We supply seasonal figures to a large chain of party and garden shops. The chain reopens our prices every year, and wants a talking grave digger for its Halloween displays and for sale to households.

1. A life-size old grave digger, stooping, in top hat and tailcoat, with a lit lantern in his right hand and a shovel in his left. Height between 1.55 and 1.95 m.
2. When someone comes near, or treads on our step pad (3.5 mm plug), he talks and his eyes and lantern glow. His lower lip moves at least 10 mm, two to four times a second.
3. Meanwhile he raises and lowers the lantern by at least 150 mm, about 10 times a minute. It must hang upright, and still rise with 50 g of sweets or tags on it, 0.3 kg in all.
4. Runs from our stock adapter: 5.9 V, 1.5 A (8.85 W), 5.5 x 2.1 mm barrel plug.
5. Stands unfixed on a level floor, within 0.95 m of width and 1.3 m of depth, and weighs no more than 11 kg.
6. No rigid piece in the carton over 1.05 m long. A household sets him up in 30 minutes with simple hand tools, and packs him away each year.
7. Up to 200 half-minute routines a day, six weeks a year, for three seasons, indoors or on a covered porch, 0 to 35 °C, sometimes damp.
8. Children will tug at him. A 30 N pull on either hand must break nothing, and no drive parts may be within reach of fingers.
9. 10,000 a year. This is a middle-priced product. Bought parts must be ordinary catalogue items.
10. The maker is a general display and toy factory: woodworking, sewing, sheet metal, welding, machining, plastics and rubber moulding, casting, printing, painting and electronics assembly, with outside suppliers for springs, glass, forgings and packaging.

## Design

**What he has to carry**

Most of what shows is clothing. What must be strong is whatever lets him stand, hold out a lantern and survive a child. At an estimated 8.6 kg he weighs 84 N. I estimate that a level pull of about 35 N on a hand tips him over even in his firmest direction, so I size for that and not for the 30 N asked.

The fist is 447 mm in front of the shoulder axis and 74 mm below it. The lantern's 0.24 kg asks 0.24 × 9.81 × 0.447 = 1.05 N m at the shoulder. With the arm and sleeve I estimate 1.8 N m, and 2.0 with the extra 50 g.

**Poles under a coat**

A blown torso shell would need about 0.8 m² of 2.5 mm polyethylene, some 1.9 kg, in a large mould, and nobody would see it. I use a steel pole frame and let wire shape the coat. The back rib and its two hoops take 1.1 m of 6 mm and 1.9 m of 5 mm wire, about 0.55 kg.

Legs and spine are 19 x 1 mm tube, bent at three diameters. They plug into welded sockets 50 mm deep, drilled to 19.5 mm and kept free of powder, and a sprung 6 mm button locks each one. The spine is cranked 250 mm forward for the stoop. With the lantern up, a 35 N pull on the right hand acts 900 mm from the spine's socket: 35 × 900 / 242 mm³ = 130 MPa, against 355 for S355. The weight of his upper body adds an estimated 50.

The base is a 420 x 550 mm ring of 9.5 mm rod with a diagonal strap. A 2 mm sheet of that size weighs 3.6 kg, about 2 kg more than ring, strap and foot plates. It would raise the sideways push that tips him from about 12 N to 15 N. I don't think that is worth 2 kg in every carton, since a tugging child still pulls him over at 15 N. To stand 30 N on the raised hand, 1,460 mm up, he needs weight low down that brings him to 10.5 kg, or 103 N, and a base that reaches 450 mm from his centre of mass on every side: 103 × 450 / 1,460 = 32 N. That is 0.9 m each way, round the shovel's blade, with new fixings for feet and staple, and a larger carton. It also needs stiffer bars: with half his weight on a corner 450 mm along from a foot, I estimate that 9.5 mm rod would bend by 19 mm and let him lean. The back rib and hoops need stronger wire too. They are sized for the 12 N from the side that tips him now, at up to 0.6 of yield. On the larger base he stands until 103 × 450 / 1,420 = 33 N, which could take them to 1.6 times yield.

The arms are 14 x 1 mm tube in sockets with one M5 cross screw each. The left hand is 600 mm from its socket, so without any help from the shovel the tube sees 35 × 600 / 124 mm³ = 170 MPa, half of yield. Toward a corner of the larger base, 636 mm out, that hand takes 103 × 636 / 1,107 = 59 N before he tips, and the tube 285 MPa, still under yield.

**Raising the lantern**

A motor geared straight to the shoulder would have to turn at about 1.4 rpm, reverse at each end and know where the ends are. That means some 3,500:1 from a 5,000 rpm motor, plus switches. A crank that turns one way needs only 10 rpm and sets the travel by its own size. With a 12 mm crank, an 80 mm rod and a 55 mm rocker the arm swings 26°, which lifts the fist from 21° below the horizontal to 5° above it, about 200 mm.

A belt (3:1) and four spur stages (4, 4, 3.5 and 3) make 504:1. The motor's 2.5 mN m, at an assumed 55% efficiency, becomes 0.69 N m on the crank and about 3.2 N m at the shoulder in mid stroke. That beats 2.0 N m even with no spring. I still hang a tension spring on the rocker's tail, 100 mm behind the axis. It gives 1.6 N m in mid stroke, about 1.0 with the lantern up and 2.0 with it down, so the motor has at most about 1 N m left to lift.

The square rubber belt is also the clutch. If a child drags the arm against the drive it slips, by my estimate at 45 N on the hand in mid stroke, before a tooth breaks. At that pull the crank sees 4.6 N m, or 4,600 / 22.5 = 204 N on the output gear's teeth. At the ends of the stroke the belt can't slip. With the lantern up, 30 N downward on the hand then puts 30 × 451 / 50 = 270 N on rod and crank bearing. That gear is die-cast zinc with a 12 mm face, and it drives the crank through two flats. The faster wheels are moulded in acetal and nylon, with unlike plastics in mesh.

The shoulder shaft is 12 mm, cold headed with its collar. A sideways 35 N gives 35 × 447 / 170 mm³ = 92 MPa. It runs in two flanged acetal bushes 58 mm apart between centres, each loaded with 15,600 / 58 = 270 N. A moulded guard shuts in crank, rod, rocker and spring. Its opening for the arm's socket, 20 mm across, leaves 1.4 mm all round.

**A mouth in one skin**

A hard face with a separate jaw shows its joint. I want one rotocast vinyl skin that flexes. A motor pulling against a spring and a stop would stall at every word and draw 1.2 A. Instead an eccentric of 3 mm throw turns in the fork of a nylon lever, 38 mm from the hinge. The jaw swings 9° and the lip rises about 13 mm, 2.7 times a second, with no stop and no spring.

The eccentric has 2.3 mN m × 30.4 × 0.85 = 0.06 N m, or about 0.75 N m at the jaw. An uncut neck would be far too stiff for that, so a 2 mm slit runs round the throat under the chin and leaves only the nape whole. I then estimate 17 N mm at the eccentric, and 50 in the cold.

**Props and clothes**

The lantern is two ABS halves, split through its axis, round a frosted blown globe. Its wire bail lies over the arm's tube inside the hollow fist, so it swings freely and hangs plumb. The shovel is plastic, because a steel one would add weight and an edge. Its blade is moulded, its shaft blown, and it parts into three at two snap buttons. A wire staple ties the blade to the base.

The boots are blown and slide up the legs to bare the foot buttons. Coat, shirt and breeches are 18 sewn polyester panels with hook-and-loop closures; at this volume cutting and sewing need no large tools.

**Leads and power**

One board in a box on the spine runs everything. Arm motor 0.35 A, jaw 0.27, speaker 0.25, lamps 0.04 and logic 0.05 make 0.96 A of the 1.5 available. Both motors starting at once could draw 2.4 A, and a jammed jaw would take the total past 1.5 A until that motor's resettable fuse opened. So the board must start the arm first and then the jaw, hold the two motors together to 1.0 A, and switch both off if they stay there for a second. None of that is in the model yet, which has only the fuses. The lantern's lead lies under the arm's tube in the foam, with a slack loop at the shoulder, and drops down one side tube of the lantern. Lantern, jaw and eyes join at latching connectors with 2, 3 and 4 ways, so none can be swapped. Screws, lamps and connectors are catalogue parts. The motors and the sensor are catalogue types, ordered with knurled shafts and a threaded housing.

**Putting him together**

The factory welds and coats the frame, then fits the drive and control box and builds the head. Four screws through the motor plate both close the gear case and hold it. The household snaps in the legs, lowers the breeches over them, adds hips and torso, puts on the open coat, bolts on the right arm, plugs in the left, joins the shovel to its handle, bolts that arm too, sets the staple, and seats head and hat. To reach the gears, take off the right arm, draw back the coat, and remove guard, rod and crank, then those four screws.

**Against the brief**

The model that follows still has the narrow base, no current limit on its motors and no screen behind the teeth. All three must be put right before he is released.

- Height: met, 1.75 m, between 1.55 and 1.95.
- Floor space: met as drawn, about 0.82 x 1.16 m over elbow, foot bar, left hand and coat tail, against 0.95 x 1.3. From elbow to the edge of the larger base it is some 0.91 m of the 0.95 allowed, to be measured once his centre of mass is found.
- Mass: 8.6 kg by estimate and 10.5 with the larger base, so near the 11 allowed that only the scales can settle it.
- Longest rigid piece: met, a leg pole at 0.91 m of the 1.05 allowed.
- Lantern: met, 200 mm where 150 is asked, 10 times a minute, with 0.3 kg. It hangs freely on its bail; whether its lead pulls it askew is to be tested.
- Lip: met by geometry at room temperature, 13 mm for the 10 asked, and 2.7 times a second for two to four. At 0 °C the skin's 50 N mm leaves little of the motor's 60, so this is to be tested.
- Step pad and approach sensor: both have their inlets on the board, J2 and J7. That either starts voice, lamps and motors isn't shown until the controller's program is written and tried, with the sensor also at 35 °C, when a warm body stands out least.
- Adapter: met while he runs, on 0.96 A of 1.5. Missed as drawn when the jaw jams: 1.2 + 0.35 + 0.25 + 0.09 = 1.89 A until its fuse opens. The board needs the 1.0 A limit on its motors, which makes it at most 1.0 + 0.25 + 0.09 = 1.34 A. Whether the loaded arm starts within that limit is to be tested.
- 30 N on a hand: met in the arm tubes, shoulder shaft and spine. Glued hands, legs, welds, and rod and crank bearing at the ends of the stroke are to be tested, and so is a fall, since 30 N sideways tips him over as drawn, and little more does on the larger base.
- Fingers: the arm drive is shut in. The jaw's is not: his open teeth leave 19 mm, and the lever's slot in the skull lies some 50 mm behind them. A soft screen has to close that way. A finger in the moving mouth is to be tested.
- Standing unfixed: missed. He stands on a level floor, but he is weak sideways. 84 N × 210 / 1,420 means about 12 N at the shoulder tips him, which isn't safe among children until he has the larger base and has stood a 30 N pull on it, lantern up. His centre of mass, the section of the bars, the wire of back rib and hoops, and the fixings for feet and staple are still to be worked out, all within 11 kg.
- Set-up in 30 minutes: to be tested. It takes eight snap buttons, two screws with nuts, three connectors and the sensor's ring. Packing him away undoes the same joints, with a 4 mm key and an 8 mm spanner, and is to be tried too.
- Damp porch: not shown. The sockets are bare steel inside and would rust onto the poles, so they need a film of grease or wax, and the board needs a coat of lacquer.
- Three seasons: to be tested. That is 25,200 routines, some 210 motor hours and up to 2.1 million flexes of the chin.
- Catalogue parts: met for screws, pins, clips, lamps and connectors. The motors' knurled shafts and the sensor's threaded housing are to be confirmed with suppliers.
- Price: not costed. Parts, labour, moulds and carton have to be priced at 10,000 a year, with the larger base, before release.

design.py (build123d, millimetres) builds the pieces and their assembly, and ends with product, the parts list, where each made piece names the folder of its shop programs. Its other words: bodies: what moves as one, the first standing still; joins: how the copies of a body hold; joints: a tree, each at 0 in the pose drawn; lifts_off: kept on by its weight, or free to be pulled out; flexible: thin and springy; loops: pins that close a linkage; couples: gears, screws, belts and cables; springs: their two ends; cables: drawn only; order: each copy with the way it comes from, and how far; show: about six seconds of the product at work; along: threaded on before the wire is fixed; beside: lies by the product; slings: cloth or cord fast to two bodies; yearly: how many are made in a year; spec: the ratings, loads, sizes and flows of such a product; drives: what moves each axis; tools: tool points with their payload. Part 1 of 4:

FILE: design.py
"""Animatronic grave digger: a dressed pole figure that raises a lantern and talks. Left and right are the figure's own."""
import math
from functools import cache
from itertools import accumulate

from build123d import *


# ---------------------------------------------------------------- stance
BODY_X = -15  # middle of hips and torso
SHOULDER_Y, SHOULDER_Z = -185, 1420  # the lantern arm's axis, along x
HEAD_AT = (-8, -262, 1360)  # foot of the neck
BASE_W, BASE_D, BASE_ROD = 420, 550, 9.5
STRAP_W, STRAP_T, STRAP_BACK = 30, 4, 65  # the strap runs behind both leg poles
FOOT_PLATE_L = 70  # under each boot
RIGHT_FOOT, LEFT_FOOT = (-194, -55), (194, 160)
RIGHT_LEAN, LEFT_LEAN, TOE_TURNS = 6, -3, (-5, 0)  # the shins lean inward, and the right toe points out
RIGHT_ARM_DROP, LEFT_ARM_DROP = 9, 34  # slope of each arm below the horizontal
SHOVEL_AT, SHOVEL_LEAN = (209, -461, 5.5), 12
BAIL_AT = (-249, -632, 1346)  # the bail's top in the right fist

# ---------------------------------------------------------------- clothes
CLOTH, FELT = 0.5, 2
LAPEL_FOLD_X, LAPEL_RISE = 88, 9  # beyond this far from the middle, a lapel stands off the coat by so many degrees
BODY_STEP, LIMB_STEP = 24, 17  # between the sections of a garment
COAT_LEAN = 25  # side seams against the vertical
ARMHOLE_R, RIGHT_ARMHOLE_X, LEFT_ARMHOLE_X, LEFT_ARMHOLE_Z = 76, -245, 186, 1385
# Rows: z, x0, x1, y0, y1, fullness
COAT_ROWS = [(480, -222, 212, 110, 340, 2.6), (700, -238, 218, -30, 416, 2.6), (830, -246, 206, -110, 392, 2.6), (940, -241, 192, -186, 370, 2.6),
             (1060, -234, 181, -246, 340, 2.6), (1180, -230, 177, -286, 304, 2.6), (1300, -231, 176, -316, 250, 2.6), (1370, -238, 182, -330, 198, 2.6),
             (1430, -244, 192, -324, 132, 2.5), (1470, -242, 182, -300, 88, 2.4), (1500, -228, 150, -270, 40, 2.3), (1520, -170, 116, -252, -30, 2.2), (1530, -116, 96, -246, -150, 2.2)]
COAT_TWIST = 0.4  # the left front hangs further forward than the right
SHIRT_FRONT_Y = [150, 0, -64, -88, -146, -208, -289, -319, -312, -286, -258, -243, -240]  # at each of the coat's rows
WAIST_HALF, WAIST_Y, WAIST_Z = (182, 110), 86, (912, 936)
WAIST_ROWS = [(z, BODY_X - WAIST_HALF[0], BODY_X + WAIST_HALF[0], WAIST_Y - WAIST_HALF[1], WAIST_Y + WAIST_HALF[1], 2.6) for z in WAIST_Z]
RIGHT_LEG_ROWS = [(366, -217, -92, -131, 17, 2), (390, -228, -78, -146, 24, 2), (450, -230, -50, -128, 26, 2.1), (510, -228, -38, -100, 52, 2.1), (570, -235, -27, -72, 80, 2.2),
                  (630, -243, -21, -58, 112, 2.2), (690, -244, -15, -46, 150, 2.3), (750, -236, 4, -40, 186, 2.4), (820, -226, 50, -34, 200, 2.5), *WAIST_ROWS]
LEFT_LEG_ROWS = [(366, 111, 236, 84, 232, 2), (390, 100, 243, 58, 236, 2), (450, 68, 248, 28, 214, 2.1), (510, 38, 244, 2, 190, 2.1), (570, 24, 226, -24, 180, 2.2),
                 (630, 10, 200, -32, 180, 2.2), (690, -13, 193, -38, 180, 2.3), (750, -34, 190, -40, 186, 2.4), (820, -80, 186, -34, 200, 2.5), *WAIST_ROWS]
# Sleeve rows in the arm's plane (x, forward): inner seam, outer seam, height above the plane and below it
RIGHT_SLEEVE_ROWS = [(RIGHT_ARMHOLE_X, 76, RIGHT_ARMHOLE_X, -76, 76, 76), (-272, 80, -286, -70, 74, 84), (-306, 100, -372, -24, 48, 98), (-322, 124, -440, 50, 30, 116),
                     (-322, 156, -454, 142, 25, 140), (-298, 228, -420, 266, 26, 124), (-250, 350, -348, 396, 44, 70)]
LEFT_SLEEVE_ROWS = [(LEFT_ARMHOLE_X, 76, LEFT_ARMHOLE_X, -76, 76, 76), (191, 79, 254, -34, 78, 74), (191, 92, 274, 70, 68, 74), (172, 150, 296, 160, 44, 92),
                    (148, 250, 308, 256, 22, 112), (146, 380, 290, 386, 26, 90), (154, 526, 272, 526, 66, 60)]
# Folds: a line of (degrees round the body, height or length along it), half width, height
COAT_FOLDS = [([(196, 1330), (204, 1100), (200, 860)], 16, -9), ([(216, 1300), (222, 1080), (214, 900)], 16, 7), ([(338, 1290), (330, 1080), (338, 880)], 16, -8),
              ([(166, 1330), (160, 1050), (164, 780)], 18, -10), ([(148, 1380), (140, 1050), (142, 680)], 20, 9), ([(122, 1250), (116, 900), (118, 560)], 20, -10),
              ([(90, 1050), (90, 800), (90, 450)], 16, 9), ([(58, 1250), (64, 900), (62, 560)], 20, -10), ([(32, 1350), (38, 1050), (36, 680)], 20, 9), ([(14, 1280), (18, 1050), (16, 800)], 18, -9)]
SHIRT_FOLDS = [([(250, 1320), (238, 1100), (232, 880)], 20, 8), ([(284, 1120), (292, 980), (290, 840)], 20, 7), ([(262, 1200), (258, 1000), (266, 830)], 20, -6), ([(304, 1300), (314, 1100), (316, 900)], 20, 7)]
RIGHT_LEG_FOLDS = [([(243, 600), (225, 490), (207, 390)], 17, 11), ([(270, 560), (270, 460), (261, 385)], 15, -9), ([(306, 540), (306, 450), (306, 385)], 15, 7), ([(234, 850), (252, 740), (279, 620)], 26, -9),
                   ([(189, 820), (198, 680), (207, 560)], 22, 6), ([(153, 780), (153, 620), (144, 460)], 20, -9), ([(50, 550), (90, 545), (130, 540)], 22, -9), ([(81, 480), (81, 430), (81, 380)], 15, 6)]
LEFT_LEG_FOLDS = [([(243, 780), (270, 650), (297, 530)], 26, -10), ([(216, 640), (243, 520), (270, 420)], 22, 8), ([(306, 850), (315, 740), (333, 640)], 22, -6), ([(225, 490), (225, 430), (225, 380)], 15, -7),
                  ([(27, 780), (27, 620), (36, 460)], 20, -9), ([(130, 570), (90, 565), (50, 560)], 22, -9), ([(333, 540), (333, 460), (333, 385)], 15, 6)]
RIGHT_SLEEVE_FOLDS = [([(20, 46), (90, 48), (150, 46)], 14, -7), ([(10, 100), (80, 102), (140, 104)], 15, 6), ([(324, 170), (306, 280), (297, 420)], 18, -8), ([(200, 210), (250, 212), (300, 210)], 16, 6), ([(0, 220), (0, 330), (351, 450)], 15, 5)]
LEFT_SLEEVE_FOLDS = [([(160, 160), (100, 170), (20, 180)], 18, 8), ([(170, 235), (100, 245), (20, 255)], 18, 8), ([(170, 330), (100, 330), (30, 335)], 18, 7), ([(150, 96), (90, 100), (20, 104)], 15, -6),
                     ([(207, 260), (216, 380), (216, 500)], 16, -8), ([(333, 150), (324, 300), (324, 480)], 16, -8)]
# Cut edges, as points on the figure
RIGHT_FRONT_EDGE = [(-100, -250, 1560), (-84, -314, 1440), (-92, -304, 1340), (-116, -262, 1220), (-150, -190, 1080), (-178, -100, 965), (-202, -10, 880), (-232, 60, 832), (-270, 90, 826)]
LEFT_FRONT_EDGE = [(86, -250, 1560), (65, -316, 1440), (60, -326, 1340), (70, -312, 1220), (92, -270, 1080), (122, -222, 985), (158, -142, 916), (188, -55, 872), (203, 19, 840), (240, 90, 826)]
TAIL_EDGE = [(-270, 90, 826), (-243, 154, 770), (-234, 236, 732), (-212, 316, 698), (-150, 385, 678), (-4, 360, 520), (90, 400, 630), (196, 310, 740), (208, 180, 795), (240, 90, 826)]
RIGHT_LAPEL_EDGE = [(-130, -256, 1216), (-186, -284, 1372), (-156, -300, 1396), (-198, -280, 1416), (-170, -250, 1488), (-88, -266, 1496)]
LEFT_LAPEL_EDGE = [(84, -304, 1204), (146, -284, 1302), (108, -316, 1326), (148, -290, 1366), (122, -272, 1466), (70, -264, 1494)]
LEFT_GORGE = (62, -322, 1380)  # the seam between collar and lapel runs from here to the notch
SHIRT_NECKLINE = [(0, 1352), (30, 1356), (50, 1372), (64, 1410), (74, 1456)]
SHIRT_HEM = [(-260, 40, 960), (-165, -40, 912), (-90, -64, 858), (-10, -66, 826), (60, -64, 860), (128, -40, 912), (220, 40, 960)]
SHIRT_FLAT_R, SHIRT_TAPE_Z, SHIRT_TAPE_T = 32, (1000, 1200), 1  # the shirt's left side peels off the coat, in front of the switch
HAT_AT, HAT_TILT, BRIM_D, BRIM_DROOP, BAND_H = (-9, -306, 1592), (4, -3, 0), 310, 7, 34
HAT_ROWS = [(0, -83, 83, -96, 96, 2), (34, -86, 86, -95, 95, 2), (68, -101, 95, -93, 96, 2.1), (114, -104, 99, -95, 98, 2.2), (141, -103, 98, -99, 104, 2.2)]
HAT_TOP_R, BAND_T = 8, 1
COLLAR_LINE = [(48.5, -16), (48.5, 8), (74, 92)]  # radius and height about the foot of the neck
COLLAR_EDGE = [(-60, -6), (-60, 13), (-30, 13), (-33, 34), (-4, 82), (80, 82), (80, -6)]  # y, z: it drops under the chin
HAT_FOLDS = [([(200, 60), (250, 85), (310, 70)], 10, -4), ([(250, 135), (290, 110), (330, 120)], 10, -3), ([(120, 60), (170, 90), (200, 130)], 10, -4), ([(20, 70), (60, 100), (100, 90)], 10, -4)]

# ---------------------------------------------------------------- head, about the foot of the neck
SKIN, NECK_D, GLUE_LINE = 2, 96, 0.22
CHIN_SKIN, CHIN_Y, CHIN_Z = 2.5, -90, (36, 59)  # the vinyl gathers in the chin
# Under chin and collar, a slit frees the jaw's skin from the neck plug. A round hole ends it on each side of the nape, so many degrees from the back
THROAT_SLIT_Z, THROAT_SLIT_W, NAPE_HOLE_D, NAPE_ANGLE = 17, 2, 5, 50
# Rows: z, half width, front, back, widest line, fullness of the front; then chin or nose: how far it juts, half width
HEAD_ROWS = [(0, 48, -48, 48, 0, 2, 0, 26), (13, 48, -48, 48, 0, 2, 0, 26), (18, 48, -48, 48, 0, 2, 3, 24), (23, 48, -50, 48, 0, 2, 38, 24), (30, 48, -54, 48, 0, 2, 50, 28), (42, 48, -62, 48, 0, 2, 45, 31),
             (54, 50, -72, 48, -2, 2, 28, 33), (70, 53, -84, 48, -4, 2, 17, 34), (90, 61, -98, 48, -6, 2, 14, 30), (104, 69, -106, 47, -8, 2.1, 14, 24), (112, 73, -109, 47, -8, 2.2, 14, 16),
             (117, 75, -111, 47, -8, 2.3, 34, 11), (124, 76, -113, 47, -8, 2.4, 40, 11), (140, 77, -116, 47, -8, 2.6, 34, 10), (158, 77, -119, 47, -8, 2.7, 24, 8), (176, 77, -123, 47, -8, 2.7, 10, 8),
             (192, 76, -132, 46, -10, 2.6, 2, 10), (212, 76, -135, 45, -30, 2.3, 0, 10), (230, 76, -136, 44, -44, 2, 0, 10), (252, 75, -135, 43, -46, 2, 0, 10),
             (272, 58, -116, 24, -46, 2, 0, 10), (284, 34, -88, -4, -46, 2, 0, 10), (289, 12, -60, -32, -46, 2, 0, 10)]
HEAD_ARCS = [(64, 7), (20, 5), (20, 11), (36, 9), (40, 23)]  # degrees from the back to the nose, and the steps in each stretch
EYE_X, EYE_Z, EYE_D = 36, 172, 20
# Modelling of one half of the face: a line of (x, z), half width, height
FACE = {
    "brow": ([(10, 186), (26, 201), (44, 209), (58, 202), (66, 190)], 5, 6), "socket": ([(20, 173), (36, 173), (54, 174)], 13, -8),
    "upper lid": ([(19, 171), (28, 183), (42, 185), (55, 173)], 3, 4), "lower lid": ([(20, 169), (30, 160), (44, 160), (54, 170)], 3, 3),
    "eye bag": ([(15, 164), (28, 150), (46, 149), (62, 162)], 3, -2.5), "cheek": ([(26, 132), (46, 134), (66, 146)], 12, 9),
    "nostril wing": ([(11, 116), (15, 123), (13, 134)], 6, 12), "smile crease": ([(16, 140), (28, 124), (44, 114), (50, 96), (44, 72)], 3.5, -4),
    "upper lip": ([(-30, 103), (0, 98), (20, 101), (42, 113)], 5, 4), "lower lip": ([(-24, 66), (0, 58), (18, 62), (31, 80), (41, 108)], 4.5, 6),
    "mouth": ([(-30, 86), (0, 78), (30, 86)], 9, -4), "chin tuft": ([(0, 38), (0, 45), (0, 52)], 6, 3), "temple": ([(68, 172), (68, 188), (66, 212)], 7, -4),
    "frown": ([(3, 176), (5, 190), (9, 204)], 2.5, -1.6), "low wrinkle": ([(-20, 210), (0, 207), (18, 210), (38, 219), (60, 214)], 2.5, -1.4),
    "high wrinkle": ([(-24, 218), (0, 216), (20, 219), (44, 226)], 2.5, -1.4), "crow's foot": ([(54, 168), (62, 164), (70, 156)], 2.5, -1.5), "cheek crease": ([(62, 138), (60, 118), (55, 98)], 3, -2.5)}
# Ears: a line of (y, z), half width, height
EAR = [([(-20, 186), (-9, 194), (-6, 174), (-8, 152), (-16, 138)], 10, 12)]
MOUTH_TOP = [(0, 94), (14, 96), (27, 101), (38, 108)]  # edge of the upper lip
MOUTH_FOOT = [(0, 63), (14, 65), (24, 75), (31, 90)]  # edge of the lower lip
UPPER_TEETH = [(-22, 6, 8), (-14, 6, 7), (-4, 9, 7), (10, 7, 7), (19, 6, 8)]  # x, width, length
LOWER_TEETH = [(-18, 5.5, 4), (-11, 5.5, 5), (-4, 5.5, 5), (3, 5.5, 5), (10, 5.5, 5), (17, 5.5, 4)]
TEETH_T, GUM_H, GUM_Z, MOUTH_CORNER_R = 3, 7, (30, 122), 2
TEETH_FRONT = {-1: -123, 1: -110}  # where the draft of the upper and the lower row starts
EYE_TIP_Y, EYE_BALL_R, EYE_L, EYE_WALL = -115, 12, 17, 1.5
APRON, STEM_PLAY = (10, 40), 0.3  # half width and foot of the lower gum, which is glued into the chin; its hollow stem takes the jaw lever
CROWN_FOAM_Z = 200
HAIR_Z, HAIR_T, HAIR_LOCKS = (200, 220), 6, 72
HAIR_FALL = [(14, 42), (42, 30), (26, 41), (48, 20), (20, 42), (36, 38), (31, 41)]  # each lock: outward, downward
HAT_TAPE_Z, HAT_TAPE_W = (236, 250), 30

# ---------------------------------------------------------------- boots, about the leg pole at the sole
BOOT_WALL, WELT_WALL, BOOT_H = 2.4, 2.6, 366
BOOT_ROWS = [(0, -44, 44, -198, 54, 2.8), (4, -48, 48, -202, 58, 2.8), (13, -48, 48, -202, 58, 2.8), (20, -45, 45, -198, 56, 2.7), (36, -45, 45, -193, 56, 2.5), (53, -44, 44, -168, 55, 2.2), (65, -43, 43, -118, 54, 2.1),
             (92, -43, 43, -82, 53, 2), (122, -43, 43, -68, 52, 2), (175, -47, 47, -62, 57, 2), (250, -53, 53, -60, 60, 2), (320, -56, 56, -68, 64, 2), (354, -58, 58, -72, 68, 2), (362, -53, 53, -67, 63, 2), (BOOT_H, -42, 42, -56, 52, 2)]
BOOT_FOLDS = [([(190, 104), (270, 122), (350, 104)], 6, 4), ([(190, 150), (270, 140), (350, 150)], 6, 4), ([(200, 190), (270, 162), (340, 190)], 7, 3), ([(20, 120), (90, 132), (160, 120)], 7, 3),
              ([(0, 18), (30, 30), (90, 31), (150, 30), (180, 18)], 4, 2.5),  # welt over the heel
              ([(160, 42), (185, 80), (225, 100), (270, 104), (315, 100), (355, 80)], 5, -1.5), ([(0, 72), (10, 57), (20, 42)], 5, -1.5)]  # seam of the vamp
BOOT_ARCH, BOOT_ARCH_R, BOOT_ARCH_W, BOOT_ARCH_BEVEL = [(-150, -8), (-18, -8), (-29, 13)], 5, 80, 35  # y, z
BOOT_NECK_H, BOOT_NECK_D, BOOT_HOLE_D = 8, 20.5, 32  # the boot slides 38 up its pole, and its sole passes over the snap button and bares it

# ---------------------------------------------------------------- gloved hands, about what they hold
FINGER_D, FINGER_PITCH, FINGER_R, KNUCKLE_R, THUMB_D, THUMB_BEND = 22, 19, 10, 25, 23, 14
FINGER_SIZES = (0.8, 1.0, 1.12, 0.96)  # little finger to forefinger
FIST_Z = 7  # the middle of the palm
# Palm sections: x, y, half width, half height. Fingers: (y, z) of each joint from the middle of the palm
RIGHT_PALM = [(-60, 100, 29, 27), (-51, 74, 31, 28), (-24, 44, 42, 34), (-6, 18, 38, 35), (0, 8, 33, 26)]
RIGHT_FINGER = [(12, 0), (0, 14), (-19, 0), (-11, -22), (5, -21)]
RIGHT_THUMB = [(-14, 46, FIST_Z), (24, 38, FIST_Z), (35, 18, FIST_Z)]
LEFT_PALM = [(0, 112, 29, 26), (0, 84, 30, 26), (0, 50, 35, 30), (0, 24, 37, 32), (0, 4, 35, 30)]
LEFT_FINGER = [(12, 0), (0, 14), (-16, 0), (-14, -11), (2, -13)]
LEFT_THUMB, LEFT_THUMB_X, LEFT_THUMB_W = [(44, 0), (-25, 0), (-24, -38), (6, -39)], -24, 28  # it comes forward under the grip
BAIL_HOLE_D, LEFT_HAND_X = 6, 6
HAND_WALL, WRIST_R, WRIST_FOAM_L = 2, 6, 45
FIST_YAW, FIST_DIP, FIST_REACH = 30, 14, (125, 14)  # the arm's core runs aslant through the right fist and carries the bail; it reaches so far behind and before it

# ---------------------------------------------------------------- lantern, about the middle of its foot
LANTERN_DROP = 350
TANK = [(63, -2), (64, 0), (64, 4), (63, 5.5), (60.5, 7), (62, 10), (61, 14), (57, 17), (56, 44), (50, 52), (32, 60), (30, 64), (37, 70), (39, 81), (35, 82)]
TANK_ROOM = [(61.5, 0), (61.5, 3.5), (58.5, 6.5), (59, 13), (55, 16), (54, 43), (49, 50), (30.5, 58.5), (28, 64), (35, 71), (36, 79), (35.2, 79.5), (35.2, 83)]
BURNER_T = 1.6
CHIMNEY = [(35, 172), (38, 172.4), (38, 176), (36.5, 177.5), (36.5, 180), (32, 182), (32, 203), (39, 205), (39, 208), (36, 211), (32, 221), (32, 226), (29.5, 228), (29.5, 239), (30.5, 240), (30.5, 242),
           (23, 244), (23, 248), (27, 249), (27, 254), (23, 255), (23, 259), (33, 261), (33, 266), (24, 272), (3.5, 274), (3.5, 275), (5.5, 278), (5.5, 281), (4, 284), (1.5, 285)]
CHIMNEY_ROOM = [(35.2, 171), (35.2, 176.2), (34, 178.5), (30, 180.5), (30, 204.5), (36.5, 207), (34, 210), (30, 220.5), (29.5, 225), (27.5, 227), (27.5, 240.5), (21, 242.5),
                (21, 249.5), (25, 250.5), (25, 252.5), (21, 253.5), (21, 260.5), (31, 262.5), (31, 265), (23, 270), (2, 272), (2, 281), (1, 282.5)]
GLOBE_Z, GLOBE_END_R, GLOBE_R, GLOBE_NECK_R, GLOBE_NECK_H, GLOBE_WALL = (82.2, 171.8), 40, 50, 35, 4, 1
SIDE_TUBE = [(44, 48), (54, 46), (73, 72), (75, 92), (58, 204), (51, 223), (39, 227), (26, 238), (26, 218), (41, 212), (46, 200), (63, 92), (62, 78)]
SIDE_TUBE_T = 4
LANTERN_LEAD, LANTERN_LEAD_BEND = [(-49, 228), (-52, 202), (-69, 92), (-67, 74), (-44, 44)], 6  # the lead is knotted in the tank
LANTERN_SCREWS = [(-48, 30), (48, 30), (0, 234)]
LANTERN_LAMP_Z, LAMP_HOLE_D = 77.4, 3.6  # the lamp stands on the burner with its dome in the globe, which takes 85% of its wide beam
BAIL_D, BAIL_HALF, BAIL_BEND = 1.6, 42, 3.2
BAIL_EYE_Z, BAIL_STUB = 219, 10  # each leg turns inward within the shoulder, where the two halves shut it in

# ---------------------------------------------------------------- shovel, along its shaft from the blade's edge
BLADE_W, BLADE_FOOT_W, BLADE_H, BLADE_T, BLADE_CORNER, TREAD = 254, 246, 280, 3, 44, 13
BLADE_ROWS = [(-10, -16, -30), (70, -3, -16), (170, 0, -6), (296, 0, -1)]  # height, y of the middle, y of the edges
BLADE_SOCKET = [(0, 74), (4, 78), (7, 102), (9.6, 126), (12, 150), (14.9, 182), (17.6, 214), (20, 245), (23, 286), (24, 390), (26, 393), (26, 429), (25, 431)]
BLADE_SOCKET_ROOM = [(0, 82), (1.6, 83), (9, 150), (17, 245), (20, 286), (21, 392), (22, 394), (22.4, 431)]
FOOT_BAR_Z, FOOT_BAR_L, FOOT_BAR_D = 380, 294, 17
SHAFT_D, SHAFT_Z, SHOVEL_WALL = 35, (395, 946), 1.5
SPIGOT_D, SHAFT_PLAY, SHAFT_BUTTONS_Z = 43.4, 0.7, (414, 931)  # the shaft plugs into blade and ferrule, with a snap button at the back of each
FERRULE_R, FERRULE_Z = 21, (916, 992)
FORK_D, FORK_BEND, FORK_APEX_Z, FORK_SPREAD, FORK_HALF = 25, 14, 945, 28, 80
GRIP_Z, GRIP_D, GRIP_X, GRIP_NECK, GRIP_NOSE = 1126, 32, (-120, 64), 12, (28, 18)  # the nose: diameter, length
STAY_D, STAY_HOLE_D, STAY_Z, STAY_BEND, STAY_LUG = 5, 5.3, 24, 7.5, (18, 26, 3)  # the stay's fixings

# ---------------------------------------------------------------- steel frame
POLE_D, POLE_WALL, POLE_BEND, LEAD_IN = 19, 1, 57, 0.4
SOCKET_D, SOCKET_WALL, SOCKET_L, SOCKET_BORE = 22, 1.5, 50, 19.5  # drilled to size and kept bare: 0.25 of play on the thickest coated pole
BUTTON_D, BUTTON_HOLE_D, BUTTON_PLAY, POLE_HOLE_D, POLE_SHORT = 6, 6.5, 0.2, 6.4, 1  # a pole stops short of its socket's floor, so that its button always finds the hole
HIP_Z, HIP_HALF, HIP_BAR, HIP_BAR_L, BAR_WALL = 900, 90, 25, 350, 1  # HIP_Z: underside of the hip bar
SHIN_L, THIGH_TOP_Z, LEFT_KNEE = 430, 800, (130, 70, 580)
SPINE_BENDS_Z = (1020, 1250)
SHOULDER_BAR, SHOULDER_BAR_X = 20, (-168, 130)
NECK_BEAM_Z = 1320  # its top, where the neck socket stands
HOOP_WIRE, FORMER_BEND = 4, 20
RIB_WIRE, BACK_WIRE = 6, 5  # rib and back hoops bear 12 N from the side, the push that tips the figure, at under 0.6 of yield
BACK_RIB = [(-164, 1430), (-164, 1520), (20, 1504), (198, 1364), (294, 1190), (356, 990), (WAIST_Y + POLE_D / 2, 990)]  # y, z
# Each hoop is welded at both ends and where it crosses the rib: its height, the x of its ends, and its corners as (x, y) from the rib
SHOULDER_HOOP = (SHOULDER_Z, (-130, 115), [(-130, -200), (-170, -140), (-144, -76), (-60, 0), (60, 0), (130, -76), (155, -150), (115, -210)])
BACK_HOOP = (1282, (-32, 32), [(-190, -176), (-144, -76), (-60, 0), (60, 0), (130, -76), (170, -200)])
SHOULDER_FORMERS = {"Right": (-160, 1511.5), "Left": (115, 1503.4)}  # x, top
FORMER_HALF = (18, 84)  # a former's half length on the bar and under the coat
# Arms and base bear 35 N on a hand, the pull that tips the figure, at under 0.6 of yield
CORE_D, CORE_WALL, CORE_BEND, CORE_HOLE_D = 14, 1, 42, 14.25
ARM_SOCKET_D, ARM_SOCKET_WALL, ARM_SOCKET_L, LEFT_SOCKET_X = 17.2, 1.4, 60, 100
CORE_FROM, ARM_PIN_AT, ARM_PIN_HOLE = 10, 44, 5.2  # from the socket's root: the core's end and the cross screw
LEG_FOAM, FOREARM_FOAM, UPPER_ARM_FOAM = (56, 170), (44, 160), (44, 100)  # diameter, length
TAB_W, TAB_T, SHOULDER_TAB_Y, SLEEVE_TAB_AT = 20, 2.5, 39, 45  # hook-and-loop tabs: the hook side is stuck round the frame, the loop side sewn to the clothes
STAY_SOCKET = (8, 1.2, 15)  # diameter, wall, height

# ---------------------------------------------------------------- mouldings and small parts
WALL, BOSS_D, PILOT_D, CLEAR_D, WELL_D, SPIGOT = 2, 6, 2.3, 3.2, 6.4, 1  # for 2.9 tapping screws
PILOT_L, CORE_DRAFT = 8, 0.55
PIN_D, PIN_BOSS_WALL, PIN_SEAT, PIN_PLAY, END_PLAY = 3, 1.5, 5, 0.1, 0.25
GEAR_PIN_L, JAW_PIN_L, RIB_T = 30, 20, 1.2
LED_D, WIRE_D = 5, 1
MOTOR_D, MOTOR_SHAFT, MOTOR_BOSS_D, MOTOR_HOLES = 24.4, (2, 10.5), 6.4, 17  # size 370 can motor face: two M3 holes
ARM_MOTOR_L, JAW_MOTOR_L = 30.8, 26.5
SHIFT, BACKLASH = 0.35, 0.25  # of a module

# ---------------------------------------------------------------- lantern arm drive
# 5000 rpm / (3 x 4 x 4 x 3.5 x 3) = 10 rpm at the crank
PULLEY_PITCH, PULLEY_Z, BELT, BELT_SPAN = (8, 24), (5, 9.5), 1.5, 30
# Driven backward, the belt slips at 4.6 N m on the crank, which is 45 N on the hand: no plastic tooth then bears over 36 MPa
ARM_STAGES = [(0.5, 14, 56, 3), (0.5, 14, 56, 4), (0.8, 14, 49, 7), (1.25, 12, 36, 12)]  # module, pinion, wheel, face width
GEAR_GAP, GEAR_WEB, GEAR_PINS_D = 1, 2.5, (3, 3, 3, 6, 6)
CASE_W, CASE_ENDS, CASE_RIM, CASE_H, CASE_SCREW_INSET = 56, (22, 34), 41, 46, 9
OUTPUT_D, NOSE_D, CRANK_SEAT = 12, 16, (11.4, 6)  # journal; its bearing on the lid; diameter and flats of its end
NOSE_TAPER = 4  # the bearing narrows toward the crank, whose nut circles it
TIP_GAP = 0.6  # the second gear's boss is relieved round the first gear's teeth
THIRD_GEAR_POCKET, OUTPUT_RIM_D = (11, 32), 36  # the wide wheels are cored to a web
PLATE_T, LINK_W, HUB_W = 2.5, 16, 22
CRANK, ROD, ROCKER, ROCKER_TAIL = 12, 80, 55, 100
LINK_GAP, EYE_BUSH = 7, (7.5, 10, 4.8, 7.6)  # plate to crank; a rod bush's sleeve, flange, flange thickness and length
SHOULDER_SCREW = (5, 9, 4, 8)  # shoulder diameter, head diameter and height, length of its M4 thread
PIVOT_L, ANCHOR_L, PIVOT_HOLE = 8, 20, 4.1  # shoulder lengths, and the hole that they seat on
AXLE_D, AXLE_END_D, AXLE_COLLAR_D, AXLE_PLAY = 12, 11.8, 17, 0.4  # 92 MPa under 35 N on the hand
HOUSING_D, HOUSING_WALL, HOUSING_L = 22, 2, 60
BUSH_L, BUSH_FLANGE = 10.5, (21, 3)
CLIP = (10, 20, 1.2)  # DIN 6799: groove, outside, thickness
WASHERS = {3: (3.2, 9, 0.8), 12: (12.1, 18, 1)}  # ISO 7093 and DIN 988
ARM_SPRING = dict(wire=1.1, outer=12, active_coils=50, free_length=76, fitted_length=146)  # 16 N on the rocker's tail: 1.6 of the arm's 1.8 N m
# A guard on the motor plate shuts in crank, rod, rocker and spring: corners and screws as (up, back) from the shoulder axis
GUARD = [(19, -19), (36, 115), (-166, 115), (-166, 84), (-104, 38), (-66, 38), (-19, -19)]
GUARD_SCREWS, GUARD_H, GUARD_CORNER, GUARD_HOLE_D = [(-32, 22), (-38, 85), (-156, 105)], 28, 8, 20

# ---------------------------------------------------------------- jaw drive as (y, z) from the foot of the neck
# 5000 rpm / (56 / 10 x 76 / 14) = 165 rpm. An eccentric in the lever's fork shuts and opens the mouth once a turn, with no stop and no spring.
# The lower lip rises 13.5, and the chin with it.
JAW_AT, JAW_TRAIN, JAW_REACH = (-18, 106), 90, 38  # hinge under the ears, direction of the gear train, hinge to the eccentric's pin
JAW_THROW, ECCENTRIC_D, FORK_PLAY = 3, 12, 0.25
JAW_MODULE, JAW_TEETH = 0.5, (10, 56, 14, 76)
JAW_GEAR_X, JAW_CAM_X = (-9, -6, -2), (-5.5, -2.5, 2.5)  # a wheel's two faces, and the end of its pinion or eccentric
LEVER_T, LEVER_W, LEVER_HUB, PRONG_W = 4, 16, (7, 12), 5  # the hub: diameter, length
JAW_PLUG, JAW_PLUG_Y, JAW_PLUG_Z = (8, 12), (-62, -50), 50  # the lever's nose: width and height; tip and shoulder; middle
SKULL_Y, SKULL_Z, SKULL_HALF, SKULL_CORNER, SKULL_SLOT = (-54, 24), (32, 222), 14, 8, (41, 70)
SKULL_SCREWS = [(-22, 46), (15.5, 46), (-42, 186), (12, 186)]
PEG_TOP, PEG_STUDS, STUD_D = 76, (48, 66), 4
PLUG_SLEEVE_TOP, PLUG_HOLES = 31, [(-27, 18), (27, 18)]

# ---------------------------------------------------------------- control box and supply
BOX_L, BOX_W, BOX_RIM, BOX_H = 136, 66, 23, 38
BOARD_L, BOARD_W, BOARD_T, BOARD_Z = 100, 58, 1.6, 9
BOARD_HOLES = [(x, y) for x in (-45, 45) for y in (-24, 24)]
BOX_SCREWS = [(x, y) for x in (-58, 58) for y in (-23, 23)]
BRACKETS_X, BRACKET_HOLES_Y = (-58, 58), (-14, 14)
BOX_MOUNTS = [(x, y) for x in BRACKETS_X for y in BRACKET_HOLES_Y]
CONTROLS = {"J1": (-32, 11), "SW1": (-13, 15), "J2": (7, 15), "RV1": (29, 15)}  # inlet, switch, step pad, volume: x, width of the notch
TONGUES, TONGUE_W, TONGUE_L = ("SW1", "J2", "RV1"), 14, 3.5  # tongues of the board bring these out through the wall
LEAD_PLUGS = {"J3": (-30, 9), "J4": (-15, 8), "J5": (0, 11), "J6": (16, 13), "J7": (32, 10)}  # arm motor, jaw motor, lantern, eyes, sensor: no two alike
# The owner joins the leads of head and lantern at latching connectors, which hang free behind the shirt: ways, middle, and the way that the lead runs on
CONNECTORS = {"Lantern": (2, (-120, -188, 1305), (-1, -1, 1.5)), "Jaw": (3, (-45, -214, 1285), (1, -3, 3)), "Eye": (4, (29, -214, 1315), (0, -1, 1))}
CONNECTOR_L, CONNECTOR_T, CONNECTOR_PITCH = 24, 6, 2.5  # JST SM, mated
JACK_PEGS, JACK_PEG_D = (2, 9), 1.5  # the step pad jack's locating pegs, from the end of its tongue
SPEAKER_D, SPEAKER_H, SPEAKER_PLUG_X = 50, 9, 42
SENSOR_AT, SENSOR_D, SENSOR_RING = (49, -208, 1161), 10, (14, 3)
SENSOR_HOLE_D, SENSOR_NUT = 10.5, (16, 5)  # ISO 4035 M10 x 0.75
SENSOR_ARM_W, SENSOR_ARM_T, SENSOR_ARM_L, SENSOR_ARM_FACE, SENSOR_ARM_BEND = 20, 2, 112, 20, 3  # a strip from the spine carries the sensor
CORD_D, TIE_Z, TIE_W, TIE_T = 3, 982, 3.6, 1  # a tie holds the adapter's cord to the spine
ADAPTER_AT, ADAPTER = (335, 190), (44, 66, 28)


# ================================================================ shaping helpers
STAND = (Align.CENTER, Align.CENTER, Align.MIN)
HANG = (Align.CENTER, Align.CENTER, Align.MAX)
X, Y, Z = Vector(1, 0, 0), Vector(0, 1, 0), Vector(0, 0, 1)


def even(rows, step):
    """Rows at even steps, on curves that pass through the given ones and never overshoot them."""
    spans = [max(abs(v - u) for u, v in zip(a, b)) for a, b in zip(rows, rows[1:])]
    rates = [[(v - u) / h for u, v in zip(a, b)] for a, b, h in zip(rows, rows[1:], spans)]
    slopes = [rates[0], *([2 * p * q / (p + q) if p * q > 0 else 0 for p, q in zip(a, b)] for a, b in zip(rates, rates[1:])), rates[-1]]
    out, count = [], round(sum(spans) / step)
    for i in range(count + 1):
        s, k = i * sum(spans) / count, 0
        while k < len(spans) - 1 and s > spans[k]:
            s, k = s - spans[k], k + 1
        t, h = s / spans[k], spans[k]
        out.append([(1 + 2 * t) * (1 - t) ** 2 * a + t * (1 - t) ** 2 * h * p + t * t * (3 - 2 * t) * b + t * t * (t - 1) * h * q for a, b, p, q in zip(rows[k], rows[k + 1], slopes[k], slopes[k + 1])])
    return out


def tan(degrees):
    return math.tan(math.radians(degrees))


def polar(radius, degrees):
    return radius * math.cos(math.radians(degrees)), radius * math.sin(math.radians(degrees))


def oval(degrees, fullness):
    """A point of the unit section: fullness 2 is a circle, 3 is nearer a square."""
    c, s = polar(1, degrees)
    size = (abs(c) ** fullness + abs(s) ** fullness) ** (1 / fullness)
    return c / size, s / size


def ease(t):
    t = min(max(t, 0), 1)
    return t * t * (3 - 2 * t)


def relief(u, v, strokes, u_scale=1):
    """Height of the ridges and creases at (u, v); each fades out toward its two ends."""
    total = 0
    for line, width, height in strokes:
        most = 0
        for k, ((u0, v0), (u1, v1)) in enumerate(zip(line, line[1:])):
            if min(v0, v1) - 3 * width < v < max(v0, v1) + 3 * width:
                du, dv, pu, pv = (u1 - u0) * u_scale, v1 - v0, (u - u0) * u_scale, v - v0
                t = min(max((pu * du + pv * dv) / (du * du + dv * dv), 0), 1)
                fade = 0.3 + 0.7 * ease(min(k + t, len(line) - 1 - k - t))
                most = max(most, fade * math.exp(-((pu - t * du) ** 2 + (pv - t * dv) ** 2) / width ** 2))
        total += most * height
    return total


def upright(rows, folds, step, around, widest=None, start=0):
    """Level rings of points through the rows, with their folds. widest(z): the y of the side seams."""
    rings = []
    for z, x0, x1, y0, y1, fullness in even(rows, step):
        mid, ring = widest(z) if widest else (y0 + y1) / 2, []
        hem = ease(min(z - rows[0][0], rows[-1][0] - z) / 25)
        for k in range(around):
            angle = (start + 360 * k / around) % 360
            c, s = oval(angle, fullness)
            out = Vector(polar(hem * relief(angle, z, folds, math.radians(x1 - x0) / 2), angle))
            ring.append(Vector((x0 + x1 + c * (x1 - x0)) / 2, mid + s * (y1 - mid if s > 0 else mid - y0), z) + out)
        rings.append(ring)
    return rings


def inset(rings, wall, shut=()):
    """The rings moved inward by wall, square to the surface. The end rings (0 and -1) stay in their planes unless that end is shut."""
    out, last = [], len(rings) - 1
    for i, ring in enumerate(rings):
        count, moved = len(ring), []
        axis = (ring[count // 3] - ring[0]).cross(ring[2 * count // 3] - ring[0]).normalized()
        for k, point in enumerate(ring):
            normal = (ring[(k + 1) % count] - ring[k - 1]).cross(rings[min(i + 1, last)][k] - rings[max(i - 1, 0)][k]).normalized()
            if i in (0, last):
                flat = normal - axis * normal.dot(axis)
                normal = flat * 0.6 + axis * (1 if i else -1) if (-1 if i else 0) in shut else flat / max(flat.length ** 2, 0.1)
            moved.append(point - normal * (wall(point) if callable(wall) else wall))
        out.append(moved)
    return out


def lofted(rings):
    """A solid through close rings of points."""
    lengths = [0, *accumulate(sum((ring[k + 1 - len(ring)] - ring[k]).length for ring in rings) / len(rings) for k in range(len(rings[0])))]
    return Solid.make_loft([Wire([Edge.make_spline(ring, periodic=True, parameters=lengths)]) for ring in rings], ruled=True)


def faceted(polygons, patch=300):
    """The solid that flat polygons shut in; they are sewn patch by patch."""
    faces = [Face(Wire.make_polygon(corners)) for corners in polygons]
    return Solid(Shell([face for k in range(0, len(faces), patch) for part in Face.sew_faces(faces[k:k + patch]) for face in part]))


def draped(outer, inner):
    """A layer of cloth between two grids of points."""
    loops, count = [a + b[::-1] for a, b in zip(outer, inner)], 2 * len(outer[0])
    quads = [(a[k - 1], a[k], b[k], b[k - 1]) if k <= count // 2 else (a[k], b[k], b[k - 1], a[k - 1]) for a, b in zip(loops, loops[1:]) for k in range(count)]
    quads += [(end[k], end[k + 1], end[-k - 2], end[-k - 1]) for end in (loops[0], loops[-1]) for k in range(count // 2 - 1)]
    return faceted(corners for a, b, c, d in quads for corners in ((a, b, c), (a, c, d)))


def vessel(rings, wall, shut=()):
    """A shell of even wall inside the rings, open at the ends that are not shut."""
    outer, inner = lofted(rings), lofted(inset(rings, wall, shut))
    faces = [*outer.faces().filter_by(GeomType.BSPLINE), *inner.faces().filter_by(GeomType.BSPLINE)]
    for end in (0, -1):
        rim, bore = (body.faces().filter_by(GeomType.PLANE).sort_by(Axis.Z)[end] for body in (outer, inner))
        faces += [rim, bore] if end in shut else [Face(rim.outer_wire(), [bore.outer_wire()])]
    return Solid(Shell(faces))


def local(plane, point):
    point = Vector(point) - plane.origin
    return Vector(point.dot(plane.x_dir), point.dot(plane.y_dir), point.dot(plane.z_dir))


def both_sides(half):
    """A line of (x, z) from the middle outward, with its mirror image."""
    return [(-x, z) for x, z in half[:0:-1]] + list(half)


def prism(outline, z0, z1):
    with BuildPart() as block:
        with BuildSketch(Plane.XY.offset(z0)):
            add(Face(Wire.make_polygon(outline)))
        extrude(amount=z1 - z0, dir=(0, 0, 1))
    return block.part


def largest(part):
    return Part([max(part.solids(), key=lambda s: len(s.faces()))])


def turned(profile, arc=360):
    """A solid of revolution about z from a line of (radius, z), closed along the axis."""
    ends = [(0, z) for r, z in (profile[-1], profile[0]) if r]
    with BuildPart() as body:
        with BuildSketch(Plane.XZ):
            add(Face(Wire.make_polygon([*profile, *ends])))
        revolve(revolution_arc=arc)
    return body.part


def bends(corners, radius):
    """For each corner of a bent bar: where its bend starts, where it ends, the way in and the way out."""
    corners, found = [Vector(c) for c in corners], []
    for a, b, c in zip(corners, corners[1:], corners[2:]):
        way_in, way_out = (b - a).normalized(), (c - b).normalized()
        back = radius * tan(way_in.get_angle(way_out) / 2)
        found.append((b - way_in * back, b + way_out * back, way_in, way_out))
    return found


def bent(corners, radius, d, wall=0):
    """Round bar or tube through the corners, with one bend radius."""
    with BuildPart() as bar:
        with BuildLine() as path:
            here = Vector(corners[0])
            for start, end, way_in, _ in bends(corners, radius):
                Line(here, start)
                TangentArc(start, end, tangent=way_in)
                here = end
            Line(here, corners[-1])
        with BuildSketch(Plane(corners[0], z_dir=Vector(corners[1]) - Vector(corners[0]))):
            Circle(d / 2)
            if wall:
                Circle(d / 2 - wall, mode=Mode.SUBTRACT)
        sweep(path=path.wire())
    return bar.part


def tipped(corners, radius, d):
    """A bent round bar that ends in a dome."""
    with BuildPart() as dome:
        Sphere(d / 2, arc_size1=0, align=STAND)
    body = bent(corners, radius, d)
    with BuildPart() as bar:
        add(body)
        add(Plane(corners[-1], z_dir=Vector(corners[-1]) - Vector(corners[-2])) * dome.part)
    return bar.part


def rod(start, way, d, length):
    return Solid.make_cylinder(d / 2, length, Plane(start, z_dir=way))


def post(start, way, d, length, draft=1):
    """A round boss or core pin, d across at its start, that grows by its draft."""
    return Solid.make_cone(d / 2, d / 2 + length * tan(draft), length, Plane(start, z_dir=way)) if draft else rod(start, way, d, length)


def drilled(blank, holes):
    """Each hole: where it starts, its direction, diameter and depth."""
    with BuildPart() as piece:
        add(blank)
        for hole in holes:
            add(rod(*hole), mode=Mode.SUBTRACT)
    return piece.part


# ================================================================ clothes
def seam_plane(y, z, lean, side):
    """The plane of a garment's side seams; its z points to the front (side -1) or the back (1)."""
    return Plane((0, y, z), x_dir=(-side, 0, 0), z_dir=(0, *polar(side, lean)))


def arm_plane(y, z, drop, side=1):
    """The plane of a sleeve's seams; its z points up (side 1) or down (-1)."""
    return Plane((0, y, z), x_dir=(1, 0, 0), z_dir=(0, *polar(side, 90 + drop)))


def coat_seam(z):
    return SHOULDER_Y - (z - SHOULDER_Z) * tan(COAT_LEAN)


RIGHT_ARM = (SHOULDER_Y, SHOULDER_Z, RIGHT_ARM_DROP)
LEFT_ARM = (coat_seam(LEFT_ARMHOLE_Z), LEFT_ARMHOLE_Z, LEFT_ARM_DROP)


def on_arm(arm, x, forward, up=0):
    return arm_plane(*arm).from_local_coords((x, -forward, up))


def torso_rings(rows, folds, around):
    twist = lambda p: min(p.Y - coat_seam(p.Z), 0) * COAT_TWIST * (p.X - BODY_X) / 200 * ease((SHOULDER_Z - p.Z) / 160)
    return [[p + Y * twist(p) for p in ring] for ring in upright(rows, folds, BODY_STEP, around, coat_seam)]


@cache
def coat_rings():
    """The coat's body, drawn out at each shoulder to a round armhole."""
    rings = torso_rings(COAT_ROWS, COAT_FOLDS, 90)
    for side, hole_x, (y, z, _) in ((-1, RIGHT_ARMHOLE_X, RIGHT_ARM), (1, LEFT_ARMHOLE_X, LEFT_ARM)):
        for ring in rings:
            for k, p in enumerate(ring):
                radius = math.hypot(p.Y - y, p.Z - z)
                pull = ease(1 - (radius - ARMHOLE_R) / 80) * ease((side * (p.X - BODY_X) - 100) / 60)
                ring[k] = Vector(p.X + pull * (hole_x + side * 0.4 * (ARMHOLE_R - radius ** 2 / ARMHOLE_R) - p.X), p.Y, p.Z)
    return rings


def shirt_rings():
    """The shirt's body, pressed flat where the sensor's ring grips it."""
    rings = torso_rings([(z, x0 + CLOTH, x1 - CLOTH, y0, y1, 2.4) for (z, x0, x1, _, y1, _), y0 in zip(COAT_ROWS, SHIRT_FRONT_Y)], SHIRT_FOLDS, 72)
    eye, view = Vector(SENSOR_AT), PANELS["Shirt front"][2].z_dir
    return [[p - view * (p - eye).dot(view) * ease(2 - (p - eye).length / SHIRT_FLAT_R) for p in ring] for ring in rings]


def lapel_rings(face):
    lift = lambda p: face + max(abs(p.X - BODY_X) - LAPEL_FOLD_X, 0) * tan(LAPEL_RISE)
    return [[p + (q - p) * lift(p) for p, q in zip(*pair)] for pair in zip(coat_rings(), inset(coat_rings(), -1))]


def sleeve_rings(rows, folds, arm, hand):
    rings, rows = [], even(rows, LIMB_STEP)
    lengths = [0, *accumulate(math.hypot(b[0] + b[2] - a[0] - a[2], b[1] + b[3] - a[1] - a[3]) / 2 for a, b in zip(rows, rows[1:]))]
    plane = arm_plane(*arm)
    for (x0, f0, x1, f1, above, below), along in zip(rows, lengths):
        ring, hem = [], ease(min(along, lengths[-1] - along) / 25)
        for k in range(40):
            angle = (90 - 90 * hand + 9 * k * hand) % 360
            c, s = polar(1 + hem * relief(angle, along, folds, 1.2) / ARMHOLE_R, angle)
            ring.append(plane.from_local_coords(((x0 + x1 + c * (x1 - x0)) / 2, -(f0 + f1 + c * (f1 - f0)) / 2, s * (above if s > 0 else below))))
        rings.append(ring)
    return rings


@cache
def garment(name):
    """Rings of the outer face of each garment."""
    return {"coat": coat_rings,
            "lapel": lambda: lapel_rings(CLOTH),
            "shirt": shirt_rings,
            "collar": lambda: [[p + Vector(HEAD_AT) for p in ring] for ring in upright([(z, -r, r, -r, r, 2) for r, z in COLLAR_LINE], [], 12, 72, start=2.5)],
            "right leg": lambda: upright(RIGHT_LEG_ROWS, RIGHT_LEG_FOLDS, LIMB_STEP, 40),
            "left leg": lambda: upright(LEFT_LEG_ROWS, LEFT_LEG_FOLDS, LIMB_STEP, 40),
            "right sleeve": lambda: sleeve_rings(RIGHT_SLEEVE_ROWS, RIGHT_SLEEVE_FOLDS, RIGHT_ARM, -1),
            "left sleeve": lambda: sleeve_rings(LEFT_SLEEVE_ROWS, LEFT_SLEEVE_FOLDS, LEFT_ARM, 1)}[name]()


def patterns():
    """Each cloth panel: its garment, the degrees round the body that it spans, its seam plane, and its cut outline as points on the figure."""
    front, back = (seam_plane(SHOULDER_Y, SHOULDER_Z, COAT_LEAN, side) for side in (-1, 1))
    seam = lambda *corners: [(x, coat_seam(z), z) for x, z in corners]
    right_side = seam((-270, 1300), (RIGHT_ARMHOLE_X, 1320), (RIGHT_ARMHOLE_X, 1620))
    left_side = seam((240, 1280), (LEFT_ARMHOLE_X, 1290), (LEFT_ARMHOLE_X, 1620))
    neckline = [(HEAD_AT[0] + x, -314, z) for x, z in both_sides(SHIRT_NECKLINE)]
    panels = {"Right coat front": ("coat", (172, 264), front, RIGHT_FRONT_EDGE + right_side + seam((RIGHT_FRONT_EDGE[0][0], 1620))),
              "Left coat front": ("coat", (280, 368), front, LEFT_FRONT_EDGE + left_side + seam((LEFT_FRONT_EDGE[0][0], 1620))),
              "Coat back": ("coat", (-8, 188), back, TAIL_EDGE + left_side + right_side[::-1]),
              "Right lapel": ("lapel", (188, 264), front, RIGHT_FRONT_EDGE[1:4] + RIGHT_LAPEL_EDGE[:3]),
              "Left lapel": ("lapel", (280, 352), front, [LEFT_GORGE, *LEFT_FRONT_EDGE[2:4], *LEFT_LAPEL_EDGE[:3]]),
              "Right lapel collar": ("lapel", (188, 264), front, [RIGHT_FRONT_EDGE[1], *RIGHT_LAPEL_EDGE[2:]]),
              "Left lapel collar": ("lapel", (280, 352), front, [LEFT_FRONT_EDGE[1], LEFT_GORGE, *LEFT_LAPEL_EDGE[2:]]),
              "Shirt front": ("shirt", (170, 370), front, SHIRT_HEM + seam((220, 1230), (115, 1230), (100, 1490)) + neckline[::-1] + seam((-140, 1490), (-170, 1230), (-260, 1230)))}
    for hand, side, span in (("Right", -1, (75, 280)), ("Left", 1, (-105, 100))):
        panels[f"{hand} shirt collar"] = ("collar", span, Plane(HEAD_AT, x_dir=Y, z_dir=X * side), [(0, HEAD_AT[1] + y, HEAD_AT[2] + z) for y, z in COLLAR_EDGE])
    for leg, y, lean, far in (("Right", -58, -14, -300), ("Left", 150, 7, 300)):
        for half, side, span in (("front", -1, (144, 396)), ("back", 1, (-36, 216))):
            panels[f"{leg} breeches {half}"] = (f"{leg.lower()} leg", span, seam_plane(y, 372, lean, side), [(BODY_X, 0, 250), (far, 0, 250), (far, 0, 1050), (BODY_X, 0, 1050)])
    for hand, arm in (("Right", RIGHT_ARM), ("Left", LEFT_ARM)):
        for half, side, span in (("top", 1, (0, 180)), ("under", -1, (180, 360))):
            panels[f"{hand} {half} sleeve"] = (f"{hand.lower()} sleeve", span, arm_plane(*arm, side), None)
    return panels


PANELS = patterns()


def panel_outline(name):
    _, _, plane, edge = PANELS[name]
    return edge and [tuple(local(plane, p))[:2] for p in edge]


def sensor_hole(d=SENSOR_D):
    eye = local(PANELS["Shirt front"][2], SENSOR_AT)
    return rod((eye.X, eye.Y, -20), Z, d, 600)


def panel_blank(name):
    """A panel's cut outline, drawn out square to its seam plane."""
    blank = prism(panel_outline(name), 0, 500)
    return blank - sensor_hole() if name == "Shirt front" else blank


@cache
def lining(body):
    """Rings of the inner face of each garment."""
    return lapel_rings(0) if body == "lapel" else inset(garment(body), CLOTH)


def panel_faces(name, span=None):
    """Grids of points on a panel's outer and inner face, before it is cut."""
    body, own_span, plane, edge = PANELS[name]
    around, lowest = len(garment(body)[0]), min(p[2] for p in edge) - 120 if edge else 0
    first, last = (round(angle * around / 360) for angle in span or own_span)
    faces = [[[local(plane, ring[k % around]) for k in range(first, last + 1)] for ring, level in zip(rings, garment(body)) if level[0].Z > lowest] for rings in (garment(body), lining(body))]
    if not edge:  # a sleeve's half ends right on its seam plane
        faces = [[[Vector(a[0].X, a[0].Y), *a[1:-1], Vector(a[-1].X, a[-1].Y)] for a in arcs] for arcs in faces]
    return faces


def cloth_panel(name):
    faces, edge = panel_faces(name), PANELS[name][3]
    blank = edge and panel_blank(name)
    with BuildPart() as panel:
        add(draped(*faces) & blank if edge else draped(*faces), clean=False)
    return largest(panel.part)


def make_coat_back():
    return cloth_panel("Coat back")


def make_right_coat_front():
    return cloth_panel("Right coat front")


def make_left_coat_front():
    return cloth_panel("Left coat front")


def make_right_lapel():
    return cloth_panel("Right lapel")


def make_left_lapel():
    return cloth_panel("Left lapel")


def make_right_lapel_collar():
    return cloth_panel("Right lapel collar")


def make_left_lapel_collar():
    return cloth_panel("Left lapel collar")


def make_right_top_sleeve():
    return cloth_panel("Right top sleeve")


def make_right_under_sleeve():
    return cloth_panel("Right under sleeve")


def make_left_top_sleeve():
    return cloth_panel("Left top sleeve")


def make_left_under_sleeve():
    return cloth_panel("Left under sleeve")


def make_shirt_front():
    return cloth_panel("Shirt front")


def make_shirt_tape():
    rings = [ring for ring in garment("shirt") if SHIRT_TAPE_Z[0] < ring[0].Z < SHIRT_TAPE_Z[1]]
    with BuildPart() as tape:
        add(draped(*([ring[-3:-1] for ring in face] for face in (inset(rings, -SHIRT_TAPE_T), rings))), clean=False)
    return tape.part


def make_right_shirt_collar():
    return cloth_panel("Right shirt collar")


def make_left_shirt_collar():
    return cloth_panel("Left shirt collar")


def make_right_breeches_front():
    return cloth_panel("Right breeches front")


def make_right_breeches_back():
    return cloth_panel("Right breeches back")


def make_left_breeches_front():
    return cloth_panel("Left breeches front")


def make_left_breeches_back():
    return cloth_panel("Left breeches back")


@cache
def hat_rings():
    z, x0, x1, y0, y1, fullness = HAT_ROWS[-1]
    crown = [(z + up, x0 + e, x1 - e, y0 + e, y1 - e, fullness) for e, up in ((HAT_TOP_R * 0.3, HAT_TOP_R * 0.7), (HAT_TOP_R, HAT_TOP_R))]
    return upright(HAT_ROWS + crown, HAT_FOLDS, 5, 40)


def make_hat_crown():
    with BuildPart() as crown:
        add(vessel(hat_rings(), FELT, shut=(-1,)))
    return crown.part

def make_hat_brim(thickness=FELT, top=0):
    _, _, half_x, _, half_y, _ = HAT_ROWS[0]
    with BuildPart() as brim:
        with BuildSketch(Plane.XZ):
            with BuildLine():
                for z in (top, top - thickness):
                    Line((0, z), (half_y + 4, z))
                    TangentArc((half_y + 4, z), (BRIM_D / 2, z - BRIM_DROOP), tangent=(1, 0))
                Line((0, top), (0, top - thickness))
                Line((BRIM_D / 2, top - BRIM_DROOP), (BRIM_D / 2, top - thickness - BRIM_DROOP))
            make_face()
        revolve()
        with BuildSketch():
            Ellipse(half_x - FELT, half_y - FELT)
        extrude(amount=2 * thickness + BRIM_DROOP, both=True, mode=Mode.SUBTRACT)
    return brim.part


def band_rings():
    return [ring for ring in hat_rings() if ring[0].Z < BAND_H + 2]


def make_hat_band():
    with BuildPart() as band:
        add(vessel(inset(band_rings(), -BAND_T), BAND_T))
    return band.part


# ================================================================ boots
@cache
def boot_rings():
    return upright(BOOT_ROWS, BOOT_FOLDS, 6, 40, start=45)


def boot_arch(wall=0.0):
    """The hollow under the waist of the sole, which sets off the heel."""
    with BuildPart() as arch:
        with BuildSketch(Plane.YZ) as side:
            Polygon(*BOOT_ARCH, align=None)
            fillet(side.vertices().sort_by(Axis.Y)[-1], BOOT_ARCH_R)
            if wall:
                offset(amount=wall)
        extrude(amount=BOOT_ARCH_W / 2 - wall * tan(BOOT_ARCH_BEVEL / 2), both=True)
        for end in arch.faces().filter_by(Axis.X):
            extrude(end, amount=14, dir=(end.normal_at() + Z * tan(BOOT_ARCH_BEVEL)).normalized())
    return arch.part


def boot_last(neck=BOOT_NECK_H):
    arch = boot_arch()
    with BuildPart() as last:
        add(lofted(boot_rings()))
        with Locations((0, 0, BOOT_H)):
            Cylinder(BOOT_NECK_D / 2 + 0.75 * BOOT_WALL, neck, align=STAND)
        add(arch, mode=Mode.SUBTRACT)
    return last.part


def make_boot():
    """Outside and inside are sewn together half way through the two holes."""
    last, arch, seams = boot_last(), boot_arch(BOOT_WALL), (BOOT_WALL / 2, BOOT_H + BOOT_NECK_H / 2)
    outside = drilled(last, [(Z * seams[0], -Z, BOOT_HOLE_D, BOOT_WALL), (Z * seams[1], Z, BOOT_NECK_D, BOOT_NECK_H)])
    upper, welt = (inset(boot_rings(), wall, shut=(0, -1)) for wall in (BOOT_WALL, WELT_WALL))
    with BuildPart() as room:
        add(lofted([upper[0], *welt[1:3], *upper[3:]]))
        add(arch, mode=Mode.SUBTRACT)
        add([rod(Z * (seams[0] + BOOT_WALL), -Z, BOOT_HOLE_D, BOOT_WALL), rod(Z * (seams[1] - BOOT_NECK_H), Z, BOOT_NECK_D, BOOT_NECK_H)])
        with Locations((0, 0, BOOT_H - BOOT_WALL)):
            Cone(BOOT_NECK_D / 2 + 3.5, BOOT_NECK_D / 2 - 0.5, 4)
    with BuildPart() as boot:
        add(Solid(Shell([face for face in (*outside.faces(), *room.faces()) if all((face.center() - Z * z).length > 0.1 for z in seams)])))
    return boot.part


# ================================================================ head
@cache
def head_rings():
    """Level rings of points, from the back of the head round by the right ear. They crowd on the ears and the face."""
    angles = [0, *accumulate(arc / steps for arc, steps in HEAD_ARCS for _ in range(steps))]
    angles += [360 - a for a in angles[-2:0:-1]]
    rings, strokes = [], list(FACE.values())
    for k, (z, half, front, back, mid, fullness, jut, jut_half) in enumerate(even(HEAD_ROWS, 2.6)[::-1]):
        if k % (3 if z > HAIR_Z[1] + 10 else 2 if z < MOUTH_FOOT[0][1] - 9 else 1) and z > 0.1:
            continue
        ring = []
        for angle in angles:
            c, s = oval(90 + angle, fullness)
            x, y = half * c, mid + s * (back - mid if s > 0 else mid - front)
            y -= ease(-3 * s) * (jut * math.exp(-abs(x / jut_half) ** (2 + jut_half / 16)) + relief(abs(x), z, strokes))
            ring.append(Vector(x + math.copysign(relief(y, z, EAR), x), y, z))
        rings.insert(0, ring)
    return rings


def from_front(outline, y0=-200, y1=-20, radius=0):
    """A prism along y through an outline of (x, z)."""
    with BuildPart() as block:
        with BuildSketch(Plane.XZ.offset(-y1)) as sketch:
            add(Face(Wire.make_polygon(outline)))
            if radius:
                fillet(sketch.vertices(), radius)
        extrude(amount=y1 - y0, dir=-Y)
    return block.part
